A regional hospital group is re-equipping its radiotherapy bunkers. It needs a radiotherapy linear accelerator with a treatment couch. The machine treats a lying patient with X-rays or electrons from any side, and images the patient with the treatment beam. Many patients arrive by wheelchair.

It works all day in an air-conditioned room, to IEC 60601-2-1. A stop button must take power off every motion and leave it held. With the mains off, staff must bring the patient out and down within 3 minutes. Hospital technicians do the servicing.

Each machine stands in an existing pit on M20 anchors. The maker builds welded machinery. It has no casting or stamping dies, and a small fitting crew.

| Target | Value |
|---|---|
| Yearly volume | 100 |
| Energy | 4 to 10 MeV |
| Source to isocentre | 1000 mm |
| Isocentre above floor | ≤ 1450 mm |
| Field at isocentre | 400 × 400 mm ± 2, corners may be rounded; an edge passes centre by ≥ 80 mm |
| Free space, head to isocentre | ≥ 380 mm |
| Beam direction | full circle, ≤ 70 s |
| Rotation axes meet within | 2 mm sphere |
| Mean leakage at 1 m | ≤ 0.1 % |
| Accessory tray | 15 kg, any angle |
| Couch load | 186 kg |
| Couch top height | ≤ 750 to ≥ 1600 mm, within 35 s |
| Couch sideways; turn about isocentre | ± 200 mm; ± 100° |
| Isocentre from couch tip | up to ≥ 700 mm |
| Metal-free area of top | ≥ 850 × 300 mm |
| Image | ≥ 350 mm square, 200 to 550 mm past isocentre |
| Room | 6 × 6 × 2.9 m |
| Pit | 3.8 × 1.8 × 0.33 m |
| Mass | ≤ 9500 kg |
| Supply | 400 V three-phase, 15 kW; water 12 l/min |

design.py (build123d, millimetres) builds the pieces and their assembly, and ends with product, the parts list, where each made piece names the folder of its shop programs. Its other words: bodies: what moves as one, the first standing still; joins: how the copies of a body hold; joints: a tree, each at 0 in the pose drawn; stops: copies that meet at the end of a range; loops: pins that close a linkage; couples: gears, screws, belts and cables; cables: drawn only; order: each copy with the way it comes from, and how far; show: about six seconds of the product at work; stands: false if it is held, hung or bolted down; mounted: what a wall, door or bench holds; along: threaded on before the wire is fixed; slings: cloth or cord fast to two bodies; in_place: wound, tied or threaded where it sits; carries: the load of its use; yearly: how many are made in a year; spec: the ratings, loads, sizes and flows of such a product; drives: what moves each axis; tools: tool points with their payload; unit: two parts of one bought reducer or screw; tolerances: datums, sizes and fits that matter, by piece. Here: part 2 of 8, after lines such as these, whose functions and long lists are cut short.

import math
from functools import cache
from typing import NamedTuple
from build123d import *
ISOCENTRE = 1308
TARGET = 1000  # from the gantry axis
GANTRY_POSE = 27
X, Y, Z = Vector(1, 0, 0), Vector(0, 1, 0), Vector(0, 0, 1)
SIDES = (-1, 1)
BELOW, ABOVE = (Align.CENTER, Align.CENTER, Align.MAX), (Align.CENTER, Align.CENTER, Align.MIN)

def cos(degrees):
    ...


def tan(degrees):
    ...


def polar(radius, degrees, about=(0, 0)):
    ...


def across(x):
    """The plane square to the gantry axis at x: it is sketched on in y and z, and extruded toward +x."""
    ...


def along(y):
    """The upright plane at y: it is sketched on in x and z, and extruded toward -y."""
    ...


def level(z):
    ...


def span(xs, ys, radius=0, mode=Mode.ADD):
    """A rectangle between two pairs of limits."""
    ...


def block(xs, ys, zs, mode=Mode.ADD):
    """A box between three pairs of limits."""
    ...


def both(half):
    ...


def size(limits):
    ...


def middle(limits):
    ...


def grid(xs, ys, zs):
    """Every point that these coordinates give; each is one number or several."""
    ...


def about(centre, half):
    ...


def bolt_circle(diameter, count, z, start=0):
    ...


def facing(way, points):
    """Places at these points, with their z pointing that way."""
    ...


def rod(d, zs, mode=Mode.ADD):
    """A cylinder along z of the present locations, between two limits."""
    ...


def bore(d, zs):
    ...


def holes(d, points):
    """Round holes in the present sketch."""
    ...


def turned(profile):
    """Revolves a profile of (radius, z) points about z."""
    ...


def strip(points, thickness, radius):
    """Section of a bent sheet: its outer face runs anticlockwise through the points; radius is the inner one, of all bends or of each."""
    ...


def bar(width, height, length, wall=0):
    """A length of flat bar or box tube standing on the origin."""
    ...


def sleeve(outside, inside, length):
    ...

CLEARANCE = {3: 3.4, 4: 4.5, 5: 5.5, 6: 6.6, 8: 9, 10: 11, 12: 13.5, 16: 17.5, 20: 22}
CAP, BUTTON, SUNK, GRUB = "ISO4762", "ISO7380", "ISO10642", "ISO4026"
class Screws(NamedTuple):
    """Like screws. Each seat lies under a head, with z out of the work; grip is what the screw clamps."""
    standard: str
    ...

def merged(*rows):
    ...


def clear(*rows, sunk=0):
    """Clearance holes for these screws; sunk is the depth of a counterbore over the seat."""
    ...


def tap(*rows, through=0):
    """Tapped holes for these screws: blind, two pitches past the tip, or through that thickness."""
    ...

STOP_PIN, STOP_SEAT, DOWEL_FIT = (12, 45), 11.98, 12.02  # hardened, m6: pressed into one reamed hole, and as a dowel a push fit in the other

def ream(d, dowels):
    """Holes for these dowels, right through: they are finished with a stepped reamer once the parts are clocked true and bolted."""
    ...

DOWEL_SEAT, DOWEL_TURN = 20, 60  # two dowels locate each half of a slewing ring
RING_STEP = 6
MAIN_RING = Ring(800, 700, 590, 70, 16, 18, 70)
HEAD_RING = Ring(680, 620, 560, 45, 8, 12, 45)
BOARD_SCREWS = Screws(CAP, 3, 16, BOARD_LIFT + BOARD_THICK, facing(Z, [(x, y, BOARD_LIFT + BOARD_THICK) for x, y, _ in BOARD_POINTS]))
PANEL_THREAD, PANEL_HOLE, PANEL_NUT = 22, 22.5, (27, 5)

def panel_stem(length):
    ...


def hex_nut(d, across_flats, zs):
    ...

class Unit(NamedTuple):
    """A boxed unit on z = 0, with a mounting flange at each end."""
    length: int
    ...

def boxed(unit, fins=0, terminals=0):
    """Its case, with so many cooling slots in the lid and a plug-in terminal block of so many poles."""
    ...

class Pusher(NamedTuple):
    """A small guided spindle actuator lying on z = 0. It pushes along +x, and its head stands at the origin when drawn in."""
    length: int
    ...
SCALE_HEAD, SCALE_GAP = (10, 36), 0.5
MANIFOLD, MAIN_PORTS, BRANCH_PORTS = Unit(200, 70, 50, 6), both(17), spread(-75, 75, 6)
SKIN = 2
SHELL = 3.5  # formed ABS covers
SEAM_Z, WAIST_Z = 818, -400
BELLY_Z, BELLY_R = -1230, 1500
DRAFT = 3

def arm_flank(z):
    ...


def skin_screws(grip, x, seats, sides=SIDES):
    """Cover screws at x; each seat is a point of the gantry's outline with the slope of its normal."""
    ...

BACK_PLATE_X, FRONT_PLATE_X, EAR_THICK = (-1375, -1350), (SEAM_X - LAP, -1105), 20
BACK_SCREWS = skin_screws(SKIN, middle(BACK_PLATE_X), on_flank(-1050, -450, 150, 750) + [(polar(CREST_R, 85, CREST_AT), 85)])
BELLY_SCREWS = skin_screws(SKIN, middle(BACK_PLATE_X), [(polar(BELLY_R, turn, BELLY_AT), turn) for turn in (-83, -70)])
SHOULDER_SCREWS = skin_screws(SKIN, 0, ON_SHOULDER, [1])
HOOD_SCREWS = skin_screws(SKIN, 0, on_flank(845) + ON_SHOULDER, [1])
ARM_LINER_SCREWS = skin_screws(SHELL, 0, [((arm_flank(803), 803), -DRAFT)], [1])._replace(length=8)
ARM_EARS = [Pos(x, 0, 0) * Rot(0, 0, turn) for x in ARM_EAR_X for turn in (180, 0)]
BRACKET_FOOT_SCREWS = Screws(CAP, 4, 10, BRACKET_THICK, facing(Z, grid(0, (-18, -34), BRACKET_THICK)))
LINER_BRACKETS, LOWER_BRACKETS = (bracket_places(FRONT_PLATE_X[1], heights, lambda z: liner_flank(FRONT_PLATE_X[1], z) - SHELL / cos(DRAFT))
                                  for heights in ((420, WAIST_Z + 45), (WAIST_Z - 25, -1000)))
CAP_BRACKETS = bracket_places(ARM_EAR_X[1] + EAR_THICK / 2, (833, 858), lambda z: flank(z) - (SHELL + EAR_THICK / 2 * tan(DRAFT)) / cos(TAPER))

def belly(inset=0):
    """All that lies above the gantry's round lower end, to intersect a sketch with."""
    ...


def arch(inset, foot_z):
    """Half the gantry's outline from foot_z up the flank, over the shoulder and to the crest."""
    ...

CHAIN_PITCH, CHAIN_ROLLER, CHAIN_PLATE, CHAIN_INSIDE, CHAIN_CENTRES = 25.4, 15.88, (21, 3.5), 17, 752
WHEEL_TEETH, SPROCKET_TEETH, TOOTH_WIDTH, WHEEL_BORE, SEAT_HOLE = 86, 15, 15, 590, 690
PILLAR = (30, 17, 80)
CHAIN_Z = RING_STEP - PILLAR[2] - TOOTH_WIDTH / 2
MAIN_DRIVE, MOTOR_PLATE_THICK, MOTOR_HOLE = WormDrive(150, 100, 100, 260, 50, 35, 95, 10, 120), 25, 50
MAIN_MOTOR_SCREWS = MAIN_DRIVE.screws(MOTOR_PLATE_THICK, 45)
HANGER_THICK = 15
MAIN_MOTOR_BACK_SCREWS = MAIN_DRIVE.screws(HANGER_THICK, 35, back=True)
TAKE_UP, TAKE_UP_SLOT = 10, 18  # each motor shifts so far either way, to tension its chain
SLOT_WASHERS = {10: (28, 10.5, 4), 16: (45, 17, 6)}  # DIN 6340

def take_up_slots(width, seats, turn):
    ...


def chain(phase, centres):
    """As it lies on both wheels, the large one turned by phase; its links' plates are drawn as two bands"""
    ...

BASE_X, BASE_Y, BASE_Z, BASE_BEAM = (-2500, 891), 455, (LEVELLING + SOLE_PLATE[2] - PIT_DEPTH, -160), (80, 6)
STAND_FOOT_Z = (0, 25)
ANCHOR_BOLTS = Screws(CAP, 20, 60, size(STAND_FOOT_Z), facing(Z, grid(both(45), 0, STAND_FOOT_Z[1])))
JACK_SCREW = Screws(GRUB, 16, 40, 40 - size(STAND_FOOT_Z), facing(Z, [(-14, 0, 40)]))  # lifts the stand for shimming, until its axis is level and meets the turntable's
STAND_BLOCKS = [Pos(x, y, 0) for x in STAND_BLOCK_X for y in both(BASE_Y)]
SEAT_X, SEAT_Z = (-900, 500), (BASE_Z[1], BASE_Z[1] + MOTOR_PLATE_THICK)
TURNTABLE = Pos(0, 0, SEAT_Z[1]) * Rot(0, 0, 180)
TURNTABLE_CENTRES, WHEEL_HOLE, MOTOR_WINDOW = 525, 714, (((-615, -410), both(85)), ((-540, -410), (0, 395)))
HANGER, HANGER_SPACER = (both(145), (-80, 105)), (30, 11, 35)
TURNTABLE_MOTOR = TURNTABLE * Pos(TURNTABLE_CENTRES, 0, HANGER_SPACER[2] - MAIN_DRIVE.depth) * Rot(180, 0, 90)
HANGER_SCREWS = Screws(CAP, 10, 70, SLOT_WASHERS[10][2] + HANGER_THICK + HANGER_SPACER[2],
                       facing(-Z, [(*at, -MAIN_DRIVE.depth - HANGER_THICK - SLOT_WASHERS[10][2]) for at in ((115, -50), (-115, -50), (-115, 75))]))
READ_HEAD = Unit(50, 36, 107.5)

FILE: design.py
def make_turntable_seat():
    with BuildPart() as seat:
        with BuildSketch(level(SEAT_Z[0])):
            span(SEAT_X, both(BASE_Y + 30), 20)
            Circle(WHEEL_HOLE / 2, mode=Mode.SUBTRACT)
            for window in MOTOR_WINDOW:
                span(*window, 12, Mode.SUBTRACT)
        extrude(amount=size(SEAT_Z))
        tap(MAIN_RING.outer_bolts.at(TURNTABLE), HANGER_SCREWS.at(TURNTABLE_MOTOR), through=size(SEAT_Z))
        ream(STOP_SEAT, MAIN_RING.outer_dowels(TURNTABLE))
    return seat.part


def make_motor_hanger():
    with BuildPart() as hanger:
        with BuildSketch(level(-MAIN_DRIVE.depth - HANGER_THICK)):
            span(*HANGER, 20)
            take_up_slots(TAKE_UP_SLOT, HANGER_SCREWS.seats, 90)
        extrude(amount=HANGER_THICK)
        clear(MAIN_MOTOR_BACK_SCREWS)
    return hanger.part


@cache
def make_hanger_spacer():
    return sleeve(*HANGER_SPACER)


@cache
def make_motor_washer():
    return sleeve(*SLOT_WASHERS[10])


def make_turntable_chain():
    return chain(0, TURNTABLE_CENTRES)


# ---------------------------------------------------------------- turntable

TABLE_Z = (SEAT_Z[1] + MAIN_RING.height, SEAT_Z[1] + MAIN_RING.height + 40)
TABLE_HUB, TABLE_ARM, SPOKE, SPOKE_TURNS = (360, 120), (615, 175), (600, 70), (55, 115, 180, 245, 305)
TABLE_BOLTS = MAIN_RING.inner_bolts(size(TABLE_Z), 70)
DISC_R, DISC_Z, RIM_R, RIM_Z = 630, (-5, 5), (632, 670), (0, 5)
DISC_SCREWS = Screws(SUNK, 6, 45, DISC_Z[1] - TABLE_Z[1], facing(Z, [(*polar(SPOKE[0] - 25, turn), DISC_Z[1]) for turn in SPOKE_TURNS] + bolt_circle(400, 3, DISC_Z[1], 60)))
DISC_GRIP, DISC_SPACER = (-20, -517), (30, 7, DISC_Z[0] - TABLE_Z[1])
RIM_SCREWS = Screws(SUNK, 5, 16, size(RIM_Z), facing(Z, [(*polar(middle(RIM_R), turn), RIM_Z[1]) for turn in (44, 136, 224, 316)]))
RIM_POST_D = 20
RISER_X, RISER_HALF = (495, 605), 165


def make_turntable_plate():
    with BuildPart() as plate:
        with BuildSketch(level(TABLE_Z[0])):
            Circle(TABLE_HUB[0])
            span((0, TABLE_ARM[0] - 5), both(TABLE_ARM[1]), 30)
            for turn in SPOKE_TURNS:
                with Locations(polar(SPOKE[0] / 2, turn)):
                    SlotOverall(SPOKE[0], SPOKE[1], turn)
            Circle(TABLE_HUB[1], mode=Mode.SUBTRACT)
        extrude(amount=size(TABLE_Z))
        clear(TABLE_BOLTS.at(TURNTABLE))
        tap(FOOT_BOLTS, through=size(TABLE_Z))
        tap(DISC_SCREWS)
        ream(STOP_SEAT, MAIN_RING.inner_dowels(TURNTABLE))
    return plate.part


def make_foot_riser():
    with BuildPart() as riser:
        with BuildSketch(level(TABLE_Z[1])):
            span(RISER_X, both(RISER_HALF), 10)
            span((0, RISER_X[1] - 25), both(CABLE_SLOT / 2), 14, Mode.SUBTRACT)
        extrude(amount=FOOT_Z[0] - TABLE_Z[1])
        clear(FOOT_BOLTS)
    return riser.part


@cache
def make_disc_spacer():
    return sleeve(*DISC_SPACER)


def make_floor_disc():
    with BuildPart() as disc:
        with BuildSketch(level(DISC_Z[0])):
            Circle(DISC_R)
            span((RISER_X[0] - 1, 2 * DISC_R), both(RISER_HALF + 1), 10, Mode.SUBTRACT)
            with Locations(DISC_GRIP):
                SlotOverall(130, 26, mode=Mode.SUBTRACT)
        extrude(amount=size(DISC_Z))
        clear(DISC_SCREWS)
    return disc.part


def make_floor_rim():
    with BuildPart() as rim:
        rod(2 * RIM_R[1], RIM_Z)
        bore(2 * RIM_R[0], RIM_Z)
        clear(RIM_SCREWS)
    return rim.part


@cache
def make_rim_post():
    with BuildPart() as post:
        rod(RIM_POST_D, (SEAT_Z[1], RIM_Z[0]))
        tap(RIM_SCREWS._replace(seats=[Pos(0, 0, RIM_Z[1])]))
    return post.part


# ---------------------------------------------------------------- stand

RING_X = BACK_PLATE_X[0] - 40 - MAIN_RING.height
PEDESTAL_X, PEDESTAL_HALF, PEDESTAL_TOP = (RING_X - 50, RING_X), 420, (1765, 1845)
CHEEK_THICK, CHEEK_REAR = 25, -2150
BEARING = Location(Plane((RING_X, 0, 0), -Z, X))  # about the isocentre
STAND_BEARING = Pos(0, 0, ISOCENTRE) * BEARING
MOTOR_PLATE_Z = -size(PEDESTAL_X) - PILLAR[2] - MOTOR_PLATE_THICK  # of its back, from the ring's seat
GANTRY_MOTOR = STAND_BEARING * Pos(CHAIN_CENTRES, 0, MOTOR_PLATE_Z) * Rot(0, 0, 90)
GANTRY_SPROCKET = STAND_BEARING * Pos(CHAIN_CENTRES, 0, CHAIN_Z)
MOTOR_PLATE_SCREWS = Screws(CAP, 16, 130, SLOT_WASHERS[16][2] + MOTOR_PLATE_THICK + PILLAR[2], facing(-Z, grid(both(155), both(125), -SLOT_WASHERS[16][2])))
CABINET_X, CABINET_HALF, CABINET_SHEET, CABINET_Z, EAVES_Z = (-2200, -1600), 550, 1.5, 30, 2330
ROOF_SLOPE, ROOF_R, CABINET_BEND = 29.5, 1080, 4
ROOF = [(CABINET_HALF, EAVES_Z), (0, EAVES_Z + CABINET_HALF * tan(ROOF_SLOPE)), (-CABINET_HALF, EAVES_Z)]
POST, POST_Y, POST_TOP = (40, 4), 498, 2300
POST_X = (CABINET_X[0] + CABINET_SHEET + POST[0] / 2, CABINET_X[1] - CABINET_SHEET - POST[0] / 2)
POST_SCREWS = Screws(BUTTON, 4, 6, CABINET_SHEET, facing(X, grid(POST[0] / 2 + CABINET_SHEET, 0, (150, 1100, 2200))))
POSTS = [Pos(x, y, 0) * Rot(0, 0, turn) for x, turn in zip(POST_X, (180, 0)) for y in both(POST_Y)]
DOOR_X, DOOR_Z, DOOR_DEEP = (CABINET_X[0] + CABINET_SHEET, -1647), (45, 2292), 30
HINGE_D, HINGE_LENGTH, HINGE_Z = 16, 100, (400, 1950)
HINGE_AT = (DOOR_X[0] - HINGE_D / 2 - 3, CABINET_HALF - DOOR_DEEP - 1)
LATCH_AT, STOP_AT, LATCH_REACH = (-1733, 1178), (-1794, 1200), 56
LATCHES, STOP_BUTTONS = ([Location(Plane((x, side * CABINET_HALF, z), X, side * Y)) for side in SIDES] for x, z in (LATCH_AT, STOP_AT))
LATCH_SQUARE, LATCH_CAM, KEEPER, KEEPER_PLAY = 8, (45, 20, 6), (40, 8, 64), 0.5
LATCH_SCREW = Screws(BUTTON, 6, 16, 0.5, facing(-Z, [(0, 0, -LATCH_REACH - LATCH_CAM[2])]))
# All that the cabinet holds
SHELF_X, SHELF_Z = (CHEEK_REAR, -1660), (ISOCENTRE - 130, ISOCENTRE - 110)
SWITCH_PLATE = ((-2135, -1665), (260, 1120), 8)
SWITCH_PLATE_SCREWS = Screws(CAP, 8, 25, SWITCH_PLATE[2], facing(-Y, grid((-2110, -1690), -PEDESTAL_HALF - SWITCH_PLATE[2], (285, 1095))))
MODULATOR, MAGNETRON, CIRCULATOR = Unit(620, 290, 1750, 12), Unit(260, 190, 220, 8), Unit(160, 240, 220, 8)
WATER_PUMP, WATER_TANK, HEAT_EXCHANGER = Unit(280, 150, 200, 8), Unit(260, 260, 620, 8), Unit(120, 110, 480, 8)
POWER_SUPPLY, SERVO_AMPLIFIER, CONTACTOR, CONTROLLER = Unit(200, 110, 70), Unit(170, 70, 76), Unit(110, 120, 76), Unit(260, 170, 60)
DRIVE_CONTACTOR = Unit(110, 80, 76)
BATTERY_INVERTER, FREQUENCY_CONTROL, DOOR_SWITCH = Unit(786, 452, 90, 8), Unit(160, 110, 60, 6), Unit(50, 36, 28, 4)
READ_HEAD_PLACE = Location(Plane((RING_X, 0, ISOCENTRE + 450), Y, X))
MODULATOR_PLACE = Pos(-2352, 0, STAND_FOOT_Z[1]) * Rot(0, 0, 90)
MAGNETRON_PLACE = Pos(SHELF_X[0] + 10 + MAGNETRON.width / 2, 0, SHELF_Z[1]) * Rot(0, 0, 90)
CIRCULATOR_PLACE = MAGNETRON_PLACE * Pos(0, -(MAGNETRON.width + CIRCULATOR.width) / 2, 0)
COOLING_PLACES = [Pos(x, y, STAND_FOOT_Z[1]) for x, y in ((-1930, -270), (-1960, 210), (-2030, -60))]
# The far cheek's window is the way to tank, filter, pump and chain drive. The inverter lies on two bearers over the microwave units, its battery tray toward the far door.
CABINET_RAIL_TOPS, BEARER = (POST_TOP, PEDESTAL_TOP[0] + 5), (40, 15)
BATTERY_PLACE = Pos(middle(CABINET_X), 0, CABINET_RAIL_TOPS[1] + BEARER[1]) * Rot(0, 0, 90)
BEARERS = [Pos(seat.position.X, 0, 0) for seat in BATTERY_INVERTER.screws.at(BATTERY_PLACE).seats[:2]]
STAND_MANIFOLD, FREQUENCY_PLACE = Pos(-1980, 290, SHELF_Z[1]), Pos(-1850, -280, SHELF_Z[1])
SHELF_UNIT_SCREWS = merged(MANIFOLD.screws.at(STAND_MANIFOLD), FREQUENCY_CONTROL.screws.at(FREQUENCY_PLACE))
DOOR_SWITCH_PLACE = Location(Plane((-POST[0] / 2, 0, 1400), Z, -X))  # on a front post, where it senses the door's folded edge
DOOR_SWITCHES = [post * DOOR_SWITCH_PLACE for post in POSTS[2:]]


def on_switch_plate(x, z, turn=0):
    return Location(Plane((x, -PEDESTAL_HALF - SWITCH_PLATE[2], z), X, -Y)) * Rot(0, 0, turn)


CONTACTOR_PLACE, SUPPLY_PLACE, CONTROLLER_PLACE = on_switch_plate(-2030, 400), on_switch_plate(-1810, 400), on_switch_plate(-1900, 950)
AMPLIFIER_PLACES, DRIVE_CONTACTOR_PLACE = [on_switch_plate(x, 660, 90) for x in (-2020, -1900, -1780)], on_switch_plate(-1708, 940, 90)
SWITCHGEAR_SCREWS = merged(CONTACTOR.screws.at(CONTACTOR_PLACE), POWER_SUPPLY.screws.at(SUPPLY_PLACE), CONTROLLER.screws.at(CONTROLLER_PLACE), SERVO_AMPLIFIER.screws.at(*AMPLIFIER_PLACES),
                           DRIVE_CONTACTOR.screws.at(DRIVE_CONTACTOR_PLACE))
COOLING_SCREWS = merged(*[unit.screws.at(place) for unit, place in zip((WATER_PUMP, WATER_TANK, HEAT_EXCHANGER), COOLING_PLACES)])
MICROWAVE_SCREWS = merged(MAGNETRON.screws.at(MAGNETRON_PLACE), CIRCULATOR.screws.at(CIRCULATOR_PLACE))
FLOOR_CABLE_HOLE, REAR_CABLE_HOLE, READ_HEAD_HOLE = (-1800, 0), (200, 1500), (60, READ_HEAD_PLACE.position.Z)
FLOOR_HOLE_D, FLOOR_CABLES, CABLE_ENTRY = 100, (12, 16, 16, 16, 12, 10, 7, 6, 10, 8, 5), (140, 12)
FLOOR_LANES = bolt_circle(64, 7, 0) + bolt_circle(22, 3, 0) + [(0, 0, 0)]
CABLE_ENTRY_PLACE = Pos(*FLOOR_CABLE_HOLE, STAND_FOOT_Z[1])
CABLE_ENTRY_SCREWS = Screws(CAP, 5, 20, CABLE_ENTRY[1], facing(Z, bolt_circle(124, 4, CABLE_ENTRY[1], 45)))
REAR_HOLE_D, GROMMET = 70, (78, 62, 2.5)
DOOR_EARTH_AT = (-2080, 300)
STAND_EARTHS = [Pos(-1940, -470, STAND_FOOT_Z[1]) * Rot(0, 0, 180),
                *[Location(Plane((DOOR_EARTH_AT[0], side * (CABINET_HALF - CABINET_SHEET), DOOR_EARTH_AT[1]), -Z, -side * Y)) for side in SIDES],
                Location(Plane((CABINET_X[0] + CABINET_SHEET, -380, 160), -Z, X))]
MODULATOR_FACE_X = MODULATOR_PLACE.position.X + MODULATOR.width / 2
# Feed guide WR284, 72.1 x 34 inside. Its flat CPR284F flanges close on the gaskets in the units' grooved CPR284G faces.
GUIDE_TUBE, GUIDE_FLANGE = (76, 38, 2), (114, 76, 8)
FLANGE_HOLES = [(side * x, side * y) for side in SIDES for x, y in ((0, 29.6), (32.5, 29.6), (48.6, 14.7), (48.6, -14.7), (32.5, -29.6))]
FLANGE_SCREWS = Screws(CAP, 6, 20, GUIDE_FLANGE[2], facing(Z, [(*hole, GUIDE_FLANGE[2]) for hole in FLANGE_HOLES]))
ROTARY_X, FEED_X = (-1440, -1330), -1190
STAND_GUIDE_X = (CIRCULATOR_PLACE.position.X + CIRCULATOR.width / 2, ROTARY_X[0])
STAND_FLANGES = [Location(Plane((x, 0, ISOCENTRE), Y, way)) for x, way in zip(STAND_GUIDE_X, (X, -X))]
MAGNETRON_FLANGE = Location(Plane((MAGNETRON_PLACE.position.X + MAGNETRON.width / 2, 0, ISOCENTRE), Y, -X))
SHORT_FLANGE_SCREWS = FLANGE_SCREWS._replace(length=2 * GUIDE_FLANGE[2])
# The rotary joint is carried by the drum that the gantry's cables wind on; a flexible guide on either side keeps the feed's errors off its bearing.
JOINT_PLATE, CABLE_DRUM, JOINT_POST = 12, (170, 5), (100, 150)  # the post's half width and its hole
CABLE_DRUM_X = (SHELF_X[1] + JOINT_PLATE, ROTARY_X[0] - JOINT_PLATE)
JOINT_SCREWS = Screws(CAP, 6, 25, JOINT_PLATE, facing(-X, grid(CABLE_DRUM_X[1], both(25), about(ISOCENTRE, 55))))
JOINT_POST_SCREWS = Screws(CAP, 8, 30, JOINT_PLATE, facing(X, grid(CABLE_DRUM_X[0], (-80, 0, 80), middle(SHELF_Z))))
# The shroud roofs the gap between cabinet and pedestal, over the chain.
ARCH_R = (PEDESTAL_HALF ** 2 + size(PEDESTAL_TOP) ** 2) / (2 * size(PEDESTAL_TOP))
ARCH_AT, SHROUD_TURN, SHROUD_FLAT = (0, PEDESTAL_TOP[1] - ARCH_R), 20.5, 20
SHROUD_SCREWS = skin_screws(SKIN, middle(PEDESTAL_X), [(polar(ARCH_R + SKIN, turn, ARCH_AT), turn) for turn in (72, 84)])
# A bolt locks the gantry at each quarter turn. It is shot before any weight, shield or the chain goes on or comes off, and its switch keeps the drive dead.
LOCK_CIRCLE, LOCK_TURN, LOCK_D, LOCK_STROKE, LOCK_SLEEVE, LOCK_COLLAR = 960, 135, 35, 27, (80, BACK_PLATE_X[0] - PEDESTAL_X[0] - 5), (40, 50)
LOCK_AT = polar(LOCK_CIRCLE / 2, LOCK_TURN, (0, ISOCENTRE))
LOCK = Location(Plane((PEDESTAL_X[0], *LOCK_AT), Y, X))


def arched(half, foot, eaves, top):
    """An upright outline with an arched head."""
    with BuildSketch() as outline:
        with BuildLine():
            Polyline((-half, eaves), (-half, foot), (half, foot), (half, eaves))
            ThreePointArc((half, eaves), (0, top), (-half, eaves))
        make_face()
    return outline.sketch


def make_stand_foot():
    with BuildPart() as foot:
        with BuildSketch():
            span((CABINET_X[0] - 4, CABINET_X[1] + 80), both(POST_Y + POST[0] / 2 + 6), 6)
            span((BASE_X[0], RING_X + 12), both(PEDESTAL_HALF + 12), 6)
            holes(FLOOR_HOLE_D, [FLOOR_CABLE_HOLE])
        extrude(amount=size(STAND_FOOT_Z))
        clear(ANCHOR_BOLTS.at(*STAND_BLOCKS))
        tap(MODULATOR.screws.at(MODULATOR_PLACE), COOLING_SCREWS, JACK_SCREW.at(*STAND_BLOCKS), through=size(STAND_FOOT_Z))
        tap(CABLE_ENTRY_SCREWS.at(CABLE_ENTRY_PLACE))
    return foot.part


def make_cable_entry():
    """Its inserts grip each cable and hose, and keep them off the foot's edge."""
    with BuildPart() as entry:
        with BuildSketch():
            Circle(CABLE_ENTRY[0] / 2)
            for d, lane in zip(FLOOR_CABLES, FLOOR_LANES):
                holes(d, [lane])
        extrude(amount=CABLE_ENTRY[1])
        clear(CABLE_ENTRY_SCREWS)
    return entry.part


def make_grommet():
    outside, inside, lip = GROMMET
    with BuildPart() as grommet:
        rod(outside, (-lip, CABINET_SHEET + lip))
        bore(outside, (0, CABINET_SHEET))
        rod(REAR_HOLE_D, (0, CABINET_SHEET))
        bore(inside, (-lip, CABINET_SHEET + lip))
    return grommet.part


def make_pedestal():
    with BuildPart() as pedestal:
        with BuildSketch(across(PEDESTAL_X[0])):
            add(arched(PEDESTAL_HALF, STAND_FOOT_Z[1], *PEDESTAL_TOP))
            holes(SEAT_HOLE, [(0, ISOCENTRE)])
            holes(14, [READ_HEAD_HOLE])
            holes(LOCK_SLEEVE[0] + 0.4, [LOCK_AT])
        extrude(amount=size(PEDESTAL_X), dir=X)
        tap(MAIN_RING.outer_bolts.at(STAND_BEARING), MOTOR_PLATE_SCREWS.at(GANTRY_MOTOR), READ_HEAD.screws.at(READ_HEAD_PLACE), SHROUD_SCREWS)
        ream(STOP_SEAT, MAIN_RING.outer_dowels(STAND_BEARING))
    return pedestal.part


def make_chain_shroud():
    radius = ARCH_R + SKIN
    ends = [polar(SHROUD_FLAT, side * (SHROUD_TURN + 90) + 90, polar(radius, 90 + side * SHROUD_TURN, ARCH_AT)) for side in SIDES]
    with BuildPart() as shroud:
        with BuildSketch(across(CABINET_X[1])):
            add(strip([ends[0], polar(radius / cos(SHROUD_TURN), 90, ARCH_AT), ends[1]], SKIN, ARCH_R))
        extrude(amount=PEDESTAL_X[1] - CABINET_X[1], dir=X)
        clear(SHROUD_SCREWS)
    return shroud.part


def make_gantry_lock():
    with BuildPart() as housing:
        add(sleeve(LOCK_SLEEVE[0], LOCK_D + 0.06, LOCK_SLEEVE[1]))
        bore(LOCK_D + 10.06, (LOCK_COLLAR[0] - 0.05, LOCK_COLLAR[1] + LOCK_STROKE + 0.05))
    return housing.part


def make_gantry_lock_bolt():
    with BuildPart() as bolt:
        rod(LOCK_D, (-35, LOCK_SLEEVE[1]))
        chamfer(bolt.edges().sort_by(Axis.Z)[-1], 2)
        rod(LOCK_D + 10, LOCK_COLLAR)
        rod(60, (-55, -35))
    return bolt.part


@cache
def make_stand_cheek():
    """The near one."""
    with BuildPart() as cheek:
        with BuildSketch(along(CHEEK_THICK - PEDESTAL_HALF)):
            Polygon((CHEEK_REAR, STAND_FOOT_Z[1]), (PEDESTAL_X[0], STAND_FOOT_Z[1]), (PEDESTAL_X[0], PEDESTAL_TOP[0]), (-1680, PEDESTAL_TOP[0]), (CHEEK_REAR, SHELF_Z[1] + 40), align=None)
            span((-2050, -1740), (160, 1040), 60, Mode.SUBTRACT)
        extrude(amount=CHEEK_THICK)
        tap(SWITCH_PLATE_SCREWS, through=CHEEK_THICK)
    return cheek.part


def make_shelf():
    with BuildPart() as shelf:
        block(SHELF_X, both(PEDESTAL_HALF - CHEEK_THICK), SHELF_Z)
        tap(MICROWAVE_SCREWS, SHELF_UNIT_SCREWS, through=size(SHELF_Z))
        tap(JOINT_POST_SCREWS)
    return shelf.part


def make_motor_plate():
    with BuildPart() as plate:
        with BuildSketch():
            RectangleRounded(380, 340, 25)
            Circle(MOTOR_HOLE / 2, mode=Mode.SUBTRACT)
            take_up_slots(TAKE_UP_SLOT, MOTOR_PLATE_SCREWS.seats, 90)
        extrude(amount=MOTOR_PLATE_THICK)
        clear(MAIN_MOTOR_SCREWS)
    return plate.part


@cache
def make_motor_plate_washer():
    return sleeve(*SLOT_WASHERS[16])


def make_gantry_chain():
    return chain(-GANTRY_POSE, CHAIN_CENTRES)


@cache
def make_cabinet_post():
    with BuildPart() as post:
        with Locations((0, 0, STAND_FOOT_Z[1])):
            add(bar(POST[0], POST[0], POST_TOP - STAND_FOOT_Z[1], POST[1]))
        tap(POST_SCREWS, DOOR_SWITCH.screws.at(DOOR_SWITCH_PLACE), through=POST[1])
    return post.part


@cache
def make_cabinet_rail():
    return bar(POST[0], POST[0], size(POST_X) - POST[0], POST[1])


@cache
def make_battery_bearer():
    with BuildPart() as bearer:
        block(both(BEARER[0] / 2), both(POST_Y + 10), (CABINET_RAIL_TOPS[1], CABINET_RAIL_TOPS[1] + BEARER[1]))
        tap(BATTERY_INVERTER.screws.at(BEARERS[0].inverse() * BATTERY_PLACE), through=BEARER[1])
    return bearer.part


def gable():
    with BuildSketch() as outline:
        Polygon((CABINET_HALF, CABINET_Z), *ROOF, (-CABINET_HALF, CABINET_Z), align=None)
        fillet(outline.vertices().sort_by(Axis.Y)[-1], ROOF_R + CABINET_SHEET)
    return outline.sketch


def make_cabinet_front():
    """Its edges are folded back to meet the doors."""
    with BuildPart() as front:
        with BuildSketch(level(CABINET_Z)):
            add(strip([(DOOR_X[1] + 8, -CABINET_HALF), (CABINET_X[1], -CABINET_HALF), (CABINET_X[1], CABINET_HALF), (DOOR_X[1] + 8, CABINET_HALF)], CABINET_SHEET, CABINET_BEND))
        extrude(amount=DOOR_Z[1] - CABINET_Z, dir=Z)
        with BuildSketch(across(CABINET_X[1] - CABINET_SHEET)):
            add(gable())
            span(both(CABINET_HALF), (0, DOOR_Z[1] + 4), mode=Mode.SUBTRACT)
            span(both(CABINET_HALF - 8), (CABINET_Z, EAVES_Z))
        extrude(amount=CABINET_SHEET, dir=X)
        with BuildSketch(across(CABINET_X[1] - 5)):
            add(arched(PEDESTAL_HALF + 2, 0, *[z + 2 for z in PEDESTAL_TOP]))
        extrude(amount=10, dir=X, mode=Mode.SUBTRACT)
        clear(POST_SCREWS.at(*POSTS[2:]))
    return front.part


def make_cabinet_back():
    with BuildPart() as back:
        with BuildSketch(across(CABINET_X[0])):
            add(gable())
            for side in SIDES:
                span((side * (POST_Y + 7), side * CABINET_HALF), (0, DOOR_Z[1] + 4), mode=Mode.SUBTRACT)
            with Locations((0, 2080)), GridLocations(170, 20, 4, 12):
                SlotOverall(140, 8, mode=Mode.SUBTRACT)
            holes(REAR_HOLE_D, [REAR_CABLE_HOLE])
        extrude(amount=CABINET_SHEET, dir=X)
        clear(POST_SCREWS.at(*POSTS[:2]))
    return back.part


def make_cabinet_roof():
    with BuildPart() as roof:
        with BuildSketch(across(DOOR_X[0])):
            add(strip([(CABINET_HALF, DOOR_Z[1] + 4), *ROOF, (-CABINET_HALF, DOOR_Z[1] + 4)], CABINET_SHEET, (CABINET_SHEET, ROOF_R, CABINET_SHEET)))
        extrude(amount=size(CABINET_X) - 2 * CABINET_SHEET, dir=X)
    return roof.part


def pan(xs, ys, deep, thickness, radius):
    """A sheet on z = 0 with its four edges folded up, and a relief at each corner."""
    with BuildPart() as tray:
        for plane, (a, b), (start, end), way in ((along, xs, ys, Y), (across, ys, xs, X)):
            with BuildSketch(plane(start + thickness + radius + 0.5)):
                add(strip([(a, deep), (a, 0), (b, 0), (b, deep)], thickness, radius))
            extrude(amount=end - start - 2 * (thickness + radius) - 1, dir=way)
    return tray.part


def door(side):
    with BuildPart() as leaf:
        with Locations(Plane((0, side * CABINET_HALF, middle(DOOR_Z)), X, -side * Y)):
            add(pan(DOOR_X, both(size(DOOR_Z) / 2), DOOR_DEEP, CABINET_SHEET, CABINET_BEND))
        with Locations(LATCHES[side > 0], STOP_BUTTONS[side > 0]):
            bore(PANEL_HOLE, both(5))
    return leaf.part


def make_near_door():
    return door(-1)


def make_far_door():
    return door(1)


def knuckle(zs, side):
    """A length of a weld-on hinge, about its pin; the wing reaches the sheet that it is welded to."""
    rod(HINGE_D, zs)
    block((0, DOOR_X[0] - HINGE_AT[0]), (4 * side, 13 * side), zs)


@cache
def make_door_hinge_pin():
    with BuildPart() as half:
        rod(8, both(HINGE_LENGTH / 2))
        for end in SIDES:
            knuckle((end * (HINGE_LENGTH / 4 + 0.05), end * HINGE_LENGTH / 2), -1)
    return half.part


@cache
def make_door_hinge_leaf():
    with BuildPart() as half:
        knuckle(both(HINGE_LENGTH / 4), 1)
        bore(8.06, both(HINGE_LENGTH / 2))
    return half.part


@cache
def make_latch():
    with BuildPart() as housing:
        panel_stem(40)
        rod(34, (0, 6))
        bore(14.06, (-40, 6))
        bore(18.06, (-10.05, -4.95))
    return housing.part


@cache
def make_latch_handle():
    with BuildPart() as handle:
        rod(14, (-LATCH_REACH, 30))
        rod(18, (-10, -5))
        with BuildSketch(level(30)):
            SlotOverall(80, 18)
        extrude(amount=12)
        block(both(LATCH_SQUARE / 2), both(LATCH_SQUARE / 2), (0.5 - LATCH_REACH - LATCH_CAM[2], -LATCH_REACH))
        tap(LATCH_SCREW)
    return handle.part


@cache
def make_latch_cam():
    with BuildPart() as cam:
        with BuildSketch(level(-LATCH_REACH)):
            span((-LATCH_CAM[1] / 2, LATCH_CAM[0]), both(LATCH_CAM[1] / 2), 9)
            Rectangle(LATCH_SQUARE + 0.2, LATCH_SQUARE + 0.2, mode=Mode.SUBTRACT)
        extrude(amount=-LATCH_CAM[2])
    return cam.part


@cache
def make_latch_keeper():
    return bar(*KEEPER)


@cache
def make_stop_button():
    with BuildPart() as button:
        panel_stem(26)
        turned([(0, 0), (15, 0), (15, 16), (20, 18), (20, 26), (12, 31), (0, 32)])
    return button.part


def make_switch_plate():
    with BuildPart() as plate:
        block(SWITCH_PLATE[0], (-PEDESTAL_HALF - SWITCH_PLATE[2], -PEDESTAL_HALF), SWITCH_PLATE[1])
        clear(SWITCH_PLATE_SCREWS)
        tap(SWITCHGEAR_SCREWS, through=SWITCH_PLATE[2])
    return plate.part


def make_modulator():
    return boxed(MODULATOR, fins=10)


def make_power_supply():
    return boxed(POWER_SUPPLY, fins=8, terminals=8)


@cache
def make_servo_amplifier():
    return boxed(SERVO_AMPLIFIER, fins=5, terminals=8)


def make_contactor():
    return boxed(CONTACTOR, terminals=12)


def make_drive_contactor():
    return boxed(DRIVE_CONTACTOR, terminals=10)


def make_controller():
    return boxed(CONTROLLER, fins=10, terminals=20)


@cache
def make_angle_read_head():
    return boxed(READ_HEAD)


@cache
def make_door_switch():
    return boxed(DOOR_SWITCH)


def make_battery_inverter():
    return boxed(BATTERY_INVERTER, fins=16, terminals=12)


def make_frequency_control():
    return boxed(FREQUENCY_CONTROL, terminals=10)


def make_heat_exchanger():
    return boxed(HEAT_EXCHANGER)


def footed(unit):
    """The base plate of a unit that has no case."""
    block(both(unit.length / 2 + 3 * unit.screw), both(unit.width / 2), (0, unit.screw / 2))
    clear(unit.screws)


def make_water_pump():
    with BuildPart() as pump:
        footed(WATER_PUMP)
        block(both(80), both(40), (0, 40))
        with Locations(*facing(X, [(0, 0, 95)])):
            rod(130, (-WATER_PUMP.length / 2, 60))
            rod(WATER_PUMP.width, (60, WATER_PUMP.length / 2 - 20))
        with Locations((90, 0, 0)):
            rod(30, (95, WATER_PUMP.height))
    return pump.part


def make_water_tank():
    with BuildPart() as tank:
        footed(WATER_TANK)
        rod(WATER_TANK.length - 10, (0, WATER_TANK.height - 20))
        fillet(tank.edges().sort_by(Axis.Z)[-1], 50)
        rod(60, (0, WATER_TANK.height))
    return tank.part


def make_magnetron():
    """The tube between the poles of its magnet; its window faces -y."""
    beam = ISOCENTRE - SHELF_Z[1]
    with BuildPart() as tube:
        footed(MAGNETRON)
        with BuildSketch(along(58)):
            span(both(MAGNETRON.length / 2), (0, MAGNETRON.height), 2)
            span(both(MAGNETRON.length / 2 - 40), (30, 400), 20, Mode.SUBTRACT)
        extrude(amount=116)
        with Locations(*facing(X, [(0, 0, beam)])):
            rod(80, both(MAGNETRON.length / 2 - 30))
            rod(120, both(35))
        with Locations(MAGNETRON_PLACE.inverse() * MAGNETRON_FLANGE):
            Box(*GUIDE_FLANGE, align=ABOVE)
            Box(*GUIDE_TUBE[:2], MAGNETRON.width / 2, align=ABOVE)
            rod(60, (MAGNETRON.width / 2, MAGNETRON.width))  # the tuner's motor
            clear(SHORT_FLANGE_SCREWS)
    return tube.part


CIRCULATOR_SCREWS = FLANGE_SCREWS.at(STAND_FLANGES[0], MAGNETRON_FLANGE).at(CIRCULATOR_PLACE.inverse())


def make_circulator():
    """With its water load on top."""
    beam = ISOCENTRE - SHELF_Z[1]
    with BuildPart() as circulator:
        footed(CIRCULATOR)
        block(both(CIRCULATOR.length / 2), both(80), (0, beam + 70))
        block(both(GUIDE_FLANGE[0] / 2), both(CIRCULATOR.width / 2), about(beam, GUIDE_FLANGE[1] / 2))
        rod(70, (beam, CIRCULATOR.height + 160))
        tap(CIRCULATOR_SCREWS)
    return circulator.part


def guide_tube(length):
    with BuildPart() as tube:
        with BuildSketch():
            Rectangle(*GUIDE_TUBE[:2])
            Rectangle(*[side - 2 * GUIDE_TUBE[2] for side in GUIDE_TUBE[:2]], mode=Mode.SUBTRACT)
        extrude(amount=length)
    return tube.part


@cache
def make_flexible_guide():
    """Corrugated, in a rubber jacket between two flanges."""
    length = size(STAND_GUIDE_X)
    with BuildPart() as guide:
        with BuildSketch(Plane.XY, level(length - GUIDE_FLANGE[2])):
            RectangleRounded(*GUIDE_FLANGE[:2], 6)
        extrude(amount=GUIDE_FLANGE[2])
        Box(GUIDE_TUBE[0] + 6, GUIDE_TUBE[1] + 6, length, align=ABOVE)
        Box(*[side - 2 * GUIDE_TUBE[2] for side in GUIDE_TUBE[:2]], length, align=ABOVE, mode=Mode.SUBTRACT)
        clear(FLANGE_SCREWS.at(Pos(), Pos(0, 0, length - GUIDE_FLANGE[2])))
    return guide.part


def guide_flange(hole):
    with BuildPart() as flange:
        with BuildSketch():
            RectangleRounded(*GUIDE_FLANGE[:2], 6)
            Rectangle(GUIDE_TUBE[0] + 0.2, GUIDE_TUBE[1] + 0.2, mode=Mode.SUBTRACT)
            holes(hole, FLANGE_HOLES)
        extrude(amount=GUIDE_FLANGE[2])
    return flange.part


def make_guide_flange():
    return guide_flange(CLEARANCE[FLANGE_SCREWS.d])


def make_tapped_guide_flange():
    return guide_flange(FLANGE_SCREWS.d)


def make_joint_post():
    with BuildPart() as post:
        with BuildSketch(across(SHELF_X[1])):
            span(both(JOINT_POST[0]), (SHELF_Z[0] - 10, ISOCENTRE + JOINT_POST[0]), 10)
            holes(JOINT_POST[1], [(0, ISOCENTRE)])
        extrude(amount=JOINT_PLATE)
        clear(JOINT_POST_SCREWS)
    return post.part


def make_cable_drum():
    return sleeve(CABLE_DRUM[0], CABLE_DRUM[0] - 2 * CABLE_DRUM[1], size(CABLE_DRUM_X))


def make_joint_flange():
    with BuildPart() as flange:
        with BuildSketch(across(CABLE_DRUM_X[1])), Locations((0, ISOCENTRE)):
            Circle(CABLE_DRUM[0] / 2 + 6)
            RectangleRounded(GUIDE_FLANGE[0] + 4, GUIDE_FLANGE[1] + 4, 8, mode=Mode.SUBTRACT)
        extrude(amount=JOINT_PLATE)
        clear(JOINT_SCREWS)
    return flange.part


ROTARY_PORT = 60
ROTARY_FLANGE = Location(Plane((FEED_X, 0, ROTARY_PORT), Y, Z))


def make_rotary_joint():
    with BuildPart() as joint:
        with Locations(*facing(X, [(0, 0, ISOCENTRE)])):
            rod(140, ROTARY_X)
            bore(90.06, (ROTARY_X[0] + 40, ROTARY_X[1]))
        tap(FLANGE_SCREWS.at(STAND_FLANGES[1]), JOINT_SCREWS)
    return joint.part


def make_rotary_joint_rotor():
    with BuildPart() as rotor:
        with Locations(across(0)):
            rod(90, (ROTARY_X[0] + 40, FEED_X))
        block(about(FEED_X, GUIDE_FLANGE[1] / 2), both(GUIDE_FLANGE[0] / 2), both(ROTARY_PORT))
        tap(FLANGE_SCREWS.at(ROTARY_FLANGE))
    return rotor.part


# ---------------------------------------------------------------- gantry frame and counterweight

HUB_X, BACK_BORE = (RING_X + MAIN_RING.height, BACK_PLATE_X[0]), 560
HUB_BOLTS = MAIN_RING.inner_bolts(size(HUB_X) + size(BACK_PLATE_X), 90).at(BEARING)
HUB_DOWELS = MAIN_RING.inner_dowels(BEARING * Pos(0, 0, size(HUB_X)) * Rot(0, 0, DOWEL_TURN))
WEB_Y, WEB_FOOT, WEB_TOP, HAUNCH_Z, NOSE_X = (345, 370), -340, 1090, 560, 345
HEAD_PLATE_Z, BEAM_HOLE = (855, 880), 135
HEAD = Location(Plane((0, 0, HEAD_PLATE_Z[0]), X, -Z))
FRAME_INSET = 12  # of the front plate and the weights, from the gantry's outline
FRONT_PLATE_SCREWS = Screws(CAP, 12, 45, size(FRONT_PLATE_X), facing(X, grid(FRONT_PLATE_X[1], both(middle(WEB_Y)), (-290, -20, 250, 510))))
REAR_WEIGHTS, FRONT_WEIGHTS, FRONT_WEIGHT_THICK, FRONT_WEIGHT = 3, 2, 65, (both(400), (-1160, -510))
REAR_WEIGHT_THICK, REAR_WEIGHT_HALF = (FRONT_PLATE_X[0] - BACK_PLATE_X[1]) / REAR_WEIGHTS, 560  # as wide as balances the head
WEIGHT_FACE_X = FRONT_PLATE_X[1] + FRONT_WEIGHTS * FRONT_WEIGHT_THICK
WASHER, NUT, STUD_LENGTH = (37, 21, 3), (30, 18), 425
STUDS = Screws(CAP, 20, 400, WEIGHT_FACE_X - BACK_PLATE_X[1], facing(X, grid(WEIGHT_FACE_X, both(320), (-760, -1080))))
DOSE_RACK = MAGNET_SUPPLY = Unit(200, 170, 130)

DOSE_RACK_PLACE, MAGNET_SUPPLY_PLACE, GANTRY_BOARD = (Location(Plane((BACK_PLATE_X[1], y, z), way, X)) for y, z, way in ((-200, 700, -Y), (200, 700, Y), (-200, 450, Y)))
RACK_SCREWS = DOSE_RACK.screws.at(DOSE_RACK_PLACE, MAGNET_SUPPLY_PLACE)
GANTRY_EARTH = Location(Plane((BACK_PLATE_X[1], 200, 540), -Y, X))
HEAD_CABLE_HOLES = [(-1170, -200), (-1170, 200), (-230, 0)]
COLLIMATOR_SCALE = Pos(0, 6 - HEAD_RING.race / 2, HEAD_PLATE_Z[0] - RING_STEP + SCALE_GAP)  # over a tape on the inner ring


def gantry_outline(inset):
    top, foot, crest = arch(inset, BELLY_Z)
    with BuildSketch() as outline:
        with BuildLine():
            add(top)
            Polyline(foot, (0, foot[1]), crest)
        make_face()
        mirror(about=Plane.YZ)
        belly(inset)
    return outline.sketch


def make_hub_ring():
    with BuildPart() as hub:
        with Locations(across(0)):
            rod(MAIN_RING.race - 4, HUB_X)
            bore(MAIN_RING.inside, HUB_X)
        clear(HUB_BOLTS)
        ream(STOP_SEAT, MAIN_RING.inner_dowels(BEARING) + HUB_DOWELS)
    return hub.part


def make_back_plate():
    with BuildPart() as plate:
        with BuildSketch(across(BACK_PLATE_X[0])):
            add(gantry_outline(SKIN))
            Circle(BACK_BORE / 2, mode=Mode.SUBTRACT)
            holes(LOCK_D + 0.3, bolt_circle(LOCK_CIRCLE, 4, 0, LOCK_TURN))
        extrude(amount=size(BACK_PLATE_X), dir=X)
        clear(HUB_BOLTS)
        ream(DOWEL_FIT, HUB_DOWELS)
        tap(STUDS, through=size(BACK_PLATE_X))
        tap(BACK_SCREWS, BELLY_SCREWS, RACK_SCREWS, BOARD_SCREWS.at(GANTRY_BOARD))
    return plate.part


@cache
def make_web():
    """The far side of the C: up the gantry, round the haunch and along the arm."""
    back, front, under = BACK_PLATE_X[1], FRONT_PLATE_X[0], HEAD_PLATE_Z[0]
    with BuildPart() as web:
        with BuildSketch(along(WEB_Y[1])):
            Polygon((back, WEB_FOOT), (front, WEB_FOOT), (front, HAUNCH_Z), (front + under - HAUNCH_Z, under), (NOSE_X, under), (NOSE_X, WEB_TOP), (back, WEB_TOP), align=None)
        extrude(amount=size(WEB_Y))
        tap(FRONT_PLATE_SCREWS)
    return web.part


def make_head_plate():
    with BuildPart() as plate:
        with BuildSketch(level(HEAD_PLATE_Z[0])):
            span((BACK_PLATE_X[1], NOSE_X), both(WEB_Y[0]))
            span(about(FEED_X, 50), both(70), 15, Mode.SUBTRACT)
            holes(BEAM_HOLE, [(0, 0)])
            holes(50, HEAD_CABLE_HOLES)
            holes(STOP_SEAT, HEAD_STOPS[:1])
            holes(SCALE_HEAD[0], [tuple(COLLIMATOR_SCALE.position)])
        extrude(amount=size(HEAD_PLATE_Z))
        clear(CRADLE_SCREWS.at(*CRADLES, TUNNEL_SHIELD_PLACE), PRIMARY_SCREWS, HEAD_MOTOR_SCREWS.at(HEAD_MOTOR))
        tap(HEAD_RING.outer_bolts.at(HEAD), HEAD_SHIELD_BOLTS, GUIDE_SHIELD_BOLTS.at(*GUIDE_SHIELDS[:2]), through=size(HEAD_PLATE_Z))
        tap(FENCE_SCREWS)
        ream(STOP_SEAT, HEAD_RING.outer_dowels(HEAD) + PRIMARY_DOWELS)
    return plate.part


@cache
def make_shoulder_ear():
    with BuildPart() as lug:
        with BuildSketch(across(-EAR_THICK / 2)):
            add(gantry_outline(SKIN))
            span((WEB_Y[1], 600), (930, 1070), mode=Mode.INTERSECT)
        extrude(amount=EAR_THICK, dir=X)
        tap(SHOULDER_SCREWS)
    return lug.part


@cache
def make_arm_ear():
    """Stands out from the web to the inside of the hood, and below that to the inside of the liner."""
    step, foot = SEAM_Z + 2, SEAM_Z - 26
    with BuildPart() as lug:
        with BuildSketch(across(-EAR_THICK / 2)):
            add(gantry_outline(SKIN))
            span((WEB_Y[1], 600), (step, 1070), mode=Mode.INTERSECT)
            Polygon((WEB_Y[1], step), (WEB_Y[1] + 50, foot), *[(arm_flank(z) - SHELL / cos(DRAFT), z) for z in (foot, step)], align=None)
        extrude(amount=EAR_THICK, dir=X)
        tap(HOOD_SCREWS, ARM_LINER_SCREWS)
        tap(BRACKET_FOOT_SCREWS.at(*[ARM_EARS[-1].inverse() * place for place in CAP_BRACKETS]), through=EAR_THICK)
    return lug.part


def make_front_plate():
    with BuildPart() as plate:
        with BuildSketch(across(FRONT_PLATE_X[0])):
            add(gantry_outline(FRAME_INSET))
            span(both(600), (BELLY_Z, HAUNCH_Z), mode=Mode.INTERSECT)
            span(both(280), (-280, 470), 80, Mode.SUBTRACT)
        extrude(amount=size(FRONT_PLATE_X), dir=X)
        clear(FRONT_PLATE_SCREWS, STUDS)
        tap(BRACKET_FOOT_SCREWS.at(*LINER_BRACKETS, *LOWER_BRACKETS), FEED_FORK_SCREWS)
    return plate.part


@cache
def make_rear_weight():
    with BuildPart() as weight:
        with BuildSketch(across(BACK_PLATE_X[1])):
            add(gantry_outline(FRAME_INSET))
            span(both(REAR_WEIGHT_HALF), (BELLY_Z, WEB_FOOT - 12), mode=Mode.INTERSECT)
        extrude(amount=REAR_WEIGHT_THICK, dir=X)
        clear(STUDS)
    return weight.part


@cache
def make_front_weight():
    with BuildPart() as weight:
        with BuildSketch(across(WEIGHT_FACE_X)):
            span(*FRONT_WEIGHT, 40)
        extrude(amount=-FRONT_WEIGHT_THICK)
        clear(STUDS)
        tap(PANEL_BOLTS)
    return weight.part


@cache
def make_stud():
    with BuildPart() as stud:
        rod(STUDS.d, (-STUD_LENGTH, 0))
    return stud.part


@cache
def make_stud_washer():
    return sleeve(*WASHER)


@cache
def make_stud_nut():
    return hex_nut(STUDS.d, NUT[0], (0, NUT[1]))


def make_dose_rack():
    return boxed(DOSE_RACK, fins=8, terminals=16)


def make_magnet_supply():
    return boxed(MAGNET_SUPPLY, fins=14, terminals=12)


# ---------------------------------------------------------------- beam line

BEAM_Z, ORBIT_R = 1067, 45
# A standing wave of 2998 MHz in the pi/2 mode: a short cavity bunches the gun's electrons, and the others follow at half a wavelength.
# Between each two lies a flat coupling cavity, shut in by a web and a disc. Two kidney slots in each, a quarter turn apart, couple by 3.7%.
# Each bore gets its last cut to frequency; after brazing, each accelerating cavity is tuned by dimpling the floor of its blind holes. No nose cones
COUPLER_X, COUPLER_HALF, PORT, FEED_IRIS = about(FEED_X, 40), 60, (18, 7), (28, 16, 6)  # the feed's port: depth and corner radius; its iris: length, width, offset
CELLS, CELL_LENGTH, CELL_D, CAVITY_D, IRIS_D, SPIGOT = 15, 50, 106, 76.1, 10, 3  # the spigot is the web
COUPLING_D, COUPLING_GAP, COUPLING_DISC, COUPLING_SLOT, COUPLING_CIRCLE = 70, 3, (CAVITY_D - 0.1, 3), (22, 8), 52
BUNCHER_DEPTH, FED_DEPTH = 27 + COUPLING_DISC[1], CELL_LENGTH - COUPLING_GAP - COUPLING_DISC[1]
TUNING_HOLE, TUNING_FLOOR_R = 5, 41.5
COUPLER_TUNING_X = (COUPLER_X[0] + BUNCHER_DEPTH / 2, *about(COUPLER_X[1] - FED_DEPTH / 2, 8))
# Two water tubes are brazed in from end to end, through every cell's wall, and clock the cells. The water goes out in one and back in the other, so all cavities run equally warm.
WATER_WAYS, WATER_TUBE_END = bolt_circle(93, 2, 0, 45), 11
GUIDE_END_X, END_PLATE_THICK = COUPLER_X[1] + CELLS * CELL_LENGTH, 10
CELL = [(IRIS_D / 2, -SPIGOT), (CAVITY_D / 2 - 0.55, -SPIGOT), (CAVITY_D / 2 - 0.05, 0.5 - SPIGOT), (CAVITY_D / 2 - 0.05, 0), (CELL_D / 2, 0), (CELL_D / 2, CELL_LENGTH),
        (CAVITY_D / 2, CELL_LENGTH), (CAVITY_D / 2, COUPLING_GAP), (COUPLING_D / 2, COUPLING_GAP), (COUPLING_D / 2, 0), (IRIS_D / 2, 0)]
PORT_SPIGOT, PUMP_PORT = 20, 16
END_PLATE = CELL[:5] + [(CELL_D / 2, END_PLATE_THICK), (PORT_SPIGOT / 2, END_PLATE_THICK), (PORT_SPIGOT / 2, END_PLATE_THICK - SPIGOT), (IRIS_D / 2, END_PLATE_THICK - SPIGOT)]
# CF40 (ISO 3669): the knife edges of two stainless flanges bite 0.4 into a copper gasket.
VACUUM_FLANGE, VACUUM_SEAL, SEAL_RECESS, KNIFE_EDGE = (70, 12.7), (48.2, 36.8, 2), (48.3, 1.8), (41.9, 0.6)
VACUUM_SCREWS = Screws(CAP, 6, 20, VACUUM_FLANGE[1], facing(Z, bolt_circle(58.7, 6, VACUUM_FLANGE[1], 30)))
GUIDE_START, PUMP_SIDE, GUIDE_END, VALVE_SIDE = (Location(Plane((x, y, BEAM_Z), Z, way))
                                                 for x, y, way in ((COUPLER_X[0], 0, -X), (FEED_X, COUPLER_HALF, Y), (GUIDE_END_X, 0, X), (FEED_X, -COUPLER_HALF, -Y)))
CELL_PLACES = [GUIDE_END * Pos(0, 0, (k - CELLS) * CELL_LENGTH) for k in range(CELLS)]
DISC_PLACES = [GUIDE_START * Pos(0, 0, -BUNCHER_DEPTH), *[cell * Pos(0, 0, COUPLING_GAP) * Rot(0, 0, 90) for cell in CELL_PLACES]]
WATER_TUBE_Z = (COUPLER_X[0] - GUIDE_END_X - END_PLATE_THICK - WATER_TUBE_END, END_PLATE_THICK + WATER_TUBE_END)
WATER_TUBES = [GUIDE_END * Pos(way) for way in WATER_WAYS]
PORT_SHIFT = Pos(8, 0, 0)  # brings the side ports over the fed cavity
VACUUM_PORTS = [face * Pos(0, 0, VACUUM_FLANGE[1]) for face in (GUIDE_START * Pos(0, 0, END_PLATE_THICK), PORT_SHIFT * PUMP_SIDE, GUIDE_END * Pos(0, 0, END_PLATE_THICK), PORT_SHIFT * VALVE_SIDE)]
GUN, ION_PUMP, TUBE_FLANGE, PUMP_OUT = VACUUM_PORTS
COUPLER_FLANGE = Location(Plane((FEED_X, 0, BEAM_Z - COUPLER_HALF), Y, -Z))
WINDOW_THICK = 22  # it parts the feed guide's gas from the vacuum
WINDOW_FLANGE = COUPLER_FLANGE * Pos(0, 0, WINDOW_THICK)
WINDOW_SCREWS = FLANGE_SCREWS._replace(length=40, grip=GUIDE_FLANGE[2] + WINDOW_THICK).at(WINDOW_FLANGE)
FEED_JOINT = Location(Plane((FEED_X, 0, WINDOW_FLANGE.position.Z - size(STAND_GUIDE_X)), Y, Z))
FEED_FORK, FEED_FORK_THICK, FEED_FORK_PLAY = ((FEED_X - 25, FRONT_PLATE_X[1]), both(60)), 15, 0.2
FEED_FORK_SCREWS = Screws(CAP, 8, 30, FEED_FORK_THICK, facing(Z, grid(middle(FRONT_PLATE_X), both(40), HAUNCH_Z + FEED_FORK_THICK)))
CRADLE_THICK, CRADLE_HALF, CRADLE_CAP = 25, 85, 70
CRADLES = [Pos(COUPLER_X[1] + CELL_LENGTH * (k + 0.5), 0, 0) * Rot(0, 0, turn) for k, turn in ((1, 0), (CELLS - 2, 180))]
CRADLE_SCREWS = Screws(CAP, 12, 45, size(HEAD_PLATE_Z), facing(-Z, grid(0, both(55), HEAD_PLATE_Z[0])))
CRADLE_CAP_SCREWS = Screws(CAP, 8, 45, 35, facing(Z, grid(0, both(68), BEAM_Z + 34)))
FOCUS_COIL = (190, 150)
FOCUS_SCREWS = Screws(CAP, 6, 35, CRADLE_THICK, facing(-X, grid(-CRADLE_THICK / 2, both(45), BEAM_Z - 60)))
# The magnet bends the beam through 270 degrees, up, back and down onto the target, with 1.13 T at 10 MeV. It is achromatic by a stepped gap:
# the beam crosses the poles' straight edge at 45 degrees, runs through half the field where the gap is 32, and turns back in the full field where it is 16.
# With the fringe field, 5% of energy moves the spot 0.5 and tilts the beam 0.6 mrad. At the orbit's far point, where the energies lie side by side, a slit passes 6% each way.
ORBIT = (ORBIT_R, BEAM_Z + ORBIT_R)
CHAMBER_R, CHAMBER_THICK, CHAMBER_LID, CHAMBER_NECK_X, WINDOW_Z, DRIFT_TUBE = (55, 65), 16, (118, 2), -60, TARGET + 12, (12, 10)
LID_RECESS, SLIT_D, SLIT_REACH, SLIT_LENGTH = CHAMBER_LID[0] + 0.3, 6, (20, 53), 20
CHAMBER_NECK, ENTRY_DEPTH, EXIT_DEPTH = 28, 95, 90
DRIFT_SOCKET = 12
DRIFT_X = (TUBE_FLANGE.position.X + SEAL_RECESS[1], CHAMBER_NECK_X + DRIFT_SOCKET)
POLE_D, POLE_Y, YOKE_THICK, YOKE_X, YOKE_TOP, RETURN_X = 120, (CHAMBER_THICK / 2, 60), 40, (-55, 175), 1200, 135
SHIELD_THICK = 100
SHIELD_Z = HEAD_PLATE_Z[1] + SHIELD_THICK
YOKE_FOOT = (40, 30)
POLE_EDGE, POLE_STEP = -27, (30, POLE_Y[0])  # from the pole's centre toward the orbit's far point; the step's place and height
COIL_BUILD, CAP_LIMITS = 22.5, ((-100, RETURN_X), (1092, 1222))
POLE_SCREWS, RETURN_SCREWS, MAGNET_CAP_SCREWS = (
    [Screws(CAP, 10, 55, YOKE_THICK, facing(side * Y, [(x, side * (POLE_Y[1] + YOKE_THICK), z) for x, z in points])) for side in SIDES]
    for points in ([polar(35, turn, ORBIT) for turn in about(45, 65)], [(middle((RETURN_X, YOKE_X[1])), z) for z in (1095, 1175)], [(x, 1182) for x in about(ORBIT[0], 75)]))
YOKE_SCREWS = Screws(CAP, 12, 50, YOKE_FOOT[1], facing(Z, grid((YOKE_X[0] - 22, YOKE_X[1] + 22), both(POLE_Y[1] + YOKE_THICK / 2), SHIELD_Z + YOKE_FOOT[1])))
POLES = [Location(Plane((ORBIT[0], side * POLE_Y[0], ORBIT[1]), X + Z, side * Y)) for side in SIDES]
CHAMBER_PORTS = [POLES[1].inverse() * Location(Plane(mouth, Y, way)) for mouth, way in (((CHAMBER_NECK_X, 0, BEAM_Z), X), ((0, 0, WINDOW_Z), Z))]
STEERING_COIL = Unit(70, 30, 98)
STEERING_PLACE = Pos(-300, 0, SHIELD_Z) * Rot(0, 0, 90)
TARGET_PUSHER, TARGET_D, TARGET_HOLDER = Pusher(90, 32, 20, 60, TARGET - 3 - SHIELD_Z), 10, (46, 6)
TARGET_DRIVE = Pos(-80, 0, SHIELD_Z)
COOLING_TUBE, COOLING_BEND, COOLING_LEG = (8, 1), 19, 105
COOLING_Z = TARGET + (TARGET_HOLDER[1] + COOLING_TUBE[0]) / 2
HOSE_NIPPLE = (10.5, 26, 10)  # diameter, length, depth of the tube's socket
GUIDE_NIPPLES = [tube * Pos(0, 0, z - side * HOSE_NIPPLE[2]) * Rot(90 - 90 * side, 0, 0) for side, z in zip(SIDES, WATER_TUBE_Z) for tube in WATER_TUBES]
DOSE_CHAMBER, DOSE_PLATE_Z, DOSE_PLATE_BORE = (130, 8), (HEAD_PLATE_Z[1], HEAD_PLATE_Z[1] + 5), 66
DOSE_SCREWS = Screws(CAP, 4, 20, 2 * DOSE_CHAMBER[1], facing(-Z, bolt_circle(116, 3, DOSE_PLATE_Z[0] - 2 * DOSE_CHAMBER[1])))
CONE_HALF_ANGLE, THROAT_D, PRIMARY_D, PRIMARY_Z, PRIMARY_NOSE = 14, 6, 180, (DOSE_PLATE_Z[1], SHIELD_Z - 2), (22, TARGET - 6)
PRIMARY = [((TARGET - PRIMARY_Z[0]) * tan(CONE_HALF_ANGLE), PRIMARY_Z[0]), (PRIMARY_D / 2, PRIMARY_Z[0]), (PRIMARY_D / 2, PRIMARY_Z[1]), (PRIMARY_NOSE[0] / 2, PRIMARY_Z[1]),
           (PRIMARY_NOSE[0] / 2, PRIMARY_NOSE[1]), (THROAT_D / 2, PRIMARY_NOSE[1]), (THROAT_D / 2, TARGET - THROAT_D / 2 / tan(CONE_HALF_ANGLE))]
PRIMARY_CIRCLE = 158
PRIMARY_SCREWS = Screws(CAP, 8, 45, PRIMARY_Z[0] - HEAD_PLATE_Z[0], facing(-Z, bolt_circle(PRIMARY_CIRCLE, 4, HEAD_PLATE_Z[0], 45)))
PRIMARY_DOWELS = [Pos(point) for point in bolt_circle(PRIMARY_CIRCLE, 2, HEAD_PLATE_Z[0], 90)]
# The filter hangs from the target's holder, and leaves the beam with the target.
FILTER_R, CARRIER_Z, LINK_X, LINK_HALF = 29, (887, 890), (94, 110), 12
FILTER = [(r, CARRIER_Z[1] + z) for r, z in ((0, 0), (FILTER_R, 0), (FILTER_R, 1), (14, 10), (2, 26), (0, 26))]
FILTER_WAY = [(r, PRIMARY_Z[0] + z) for r, z in ((0, 0), (FILTER_R + 3, 0), (FILTER_R + 3, 6), (15, 16), (3, 32), (0, 32))]
LINK_SCREWS = [Screws(CAP, 4, 12, grip, facing(way, grid(middle(LINK_X), both(6), z)))
               for way, z, grip in ((-Z, CARRIER_Z[0], size(CARRIER_Z)), (Z, TARGET + TARGET_HOLDER[1] / 2, TARGET_HOLDER[1]))]
HEAD_SHIELD, HEAD_SHIELD_CORNER, GUIDE_SHIELD_X, GUIDE_SHIELD_Y = ((-330, 390), both(260)), 140, (-980, -345), (118, WEB_Y[0] - 12)
MAGNET_WELL, SHIELD_GAP, SHIELD_LID = POLE_Y[1] + YOKE_THICK + 4, 85, ((-315, 335), both(170))  # half widths round the magnet and behind it
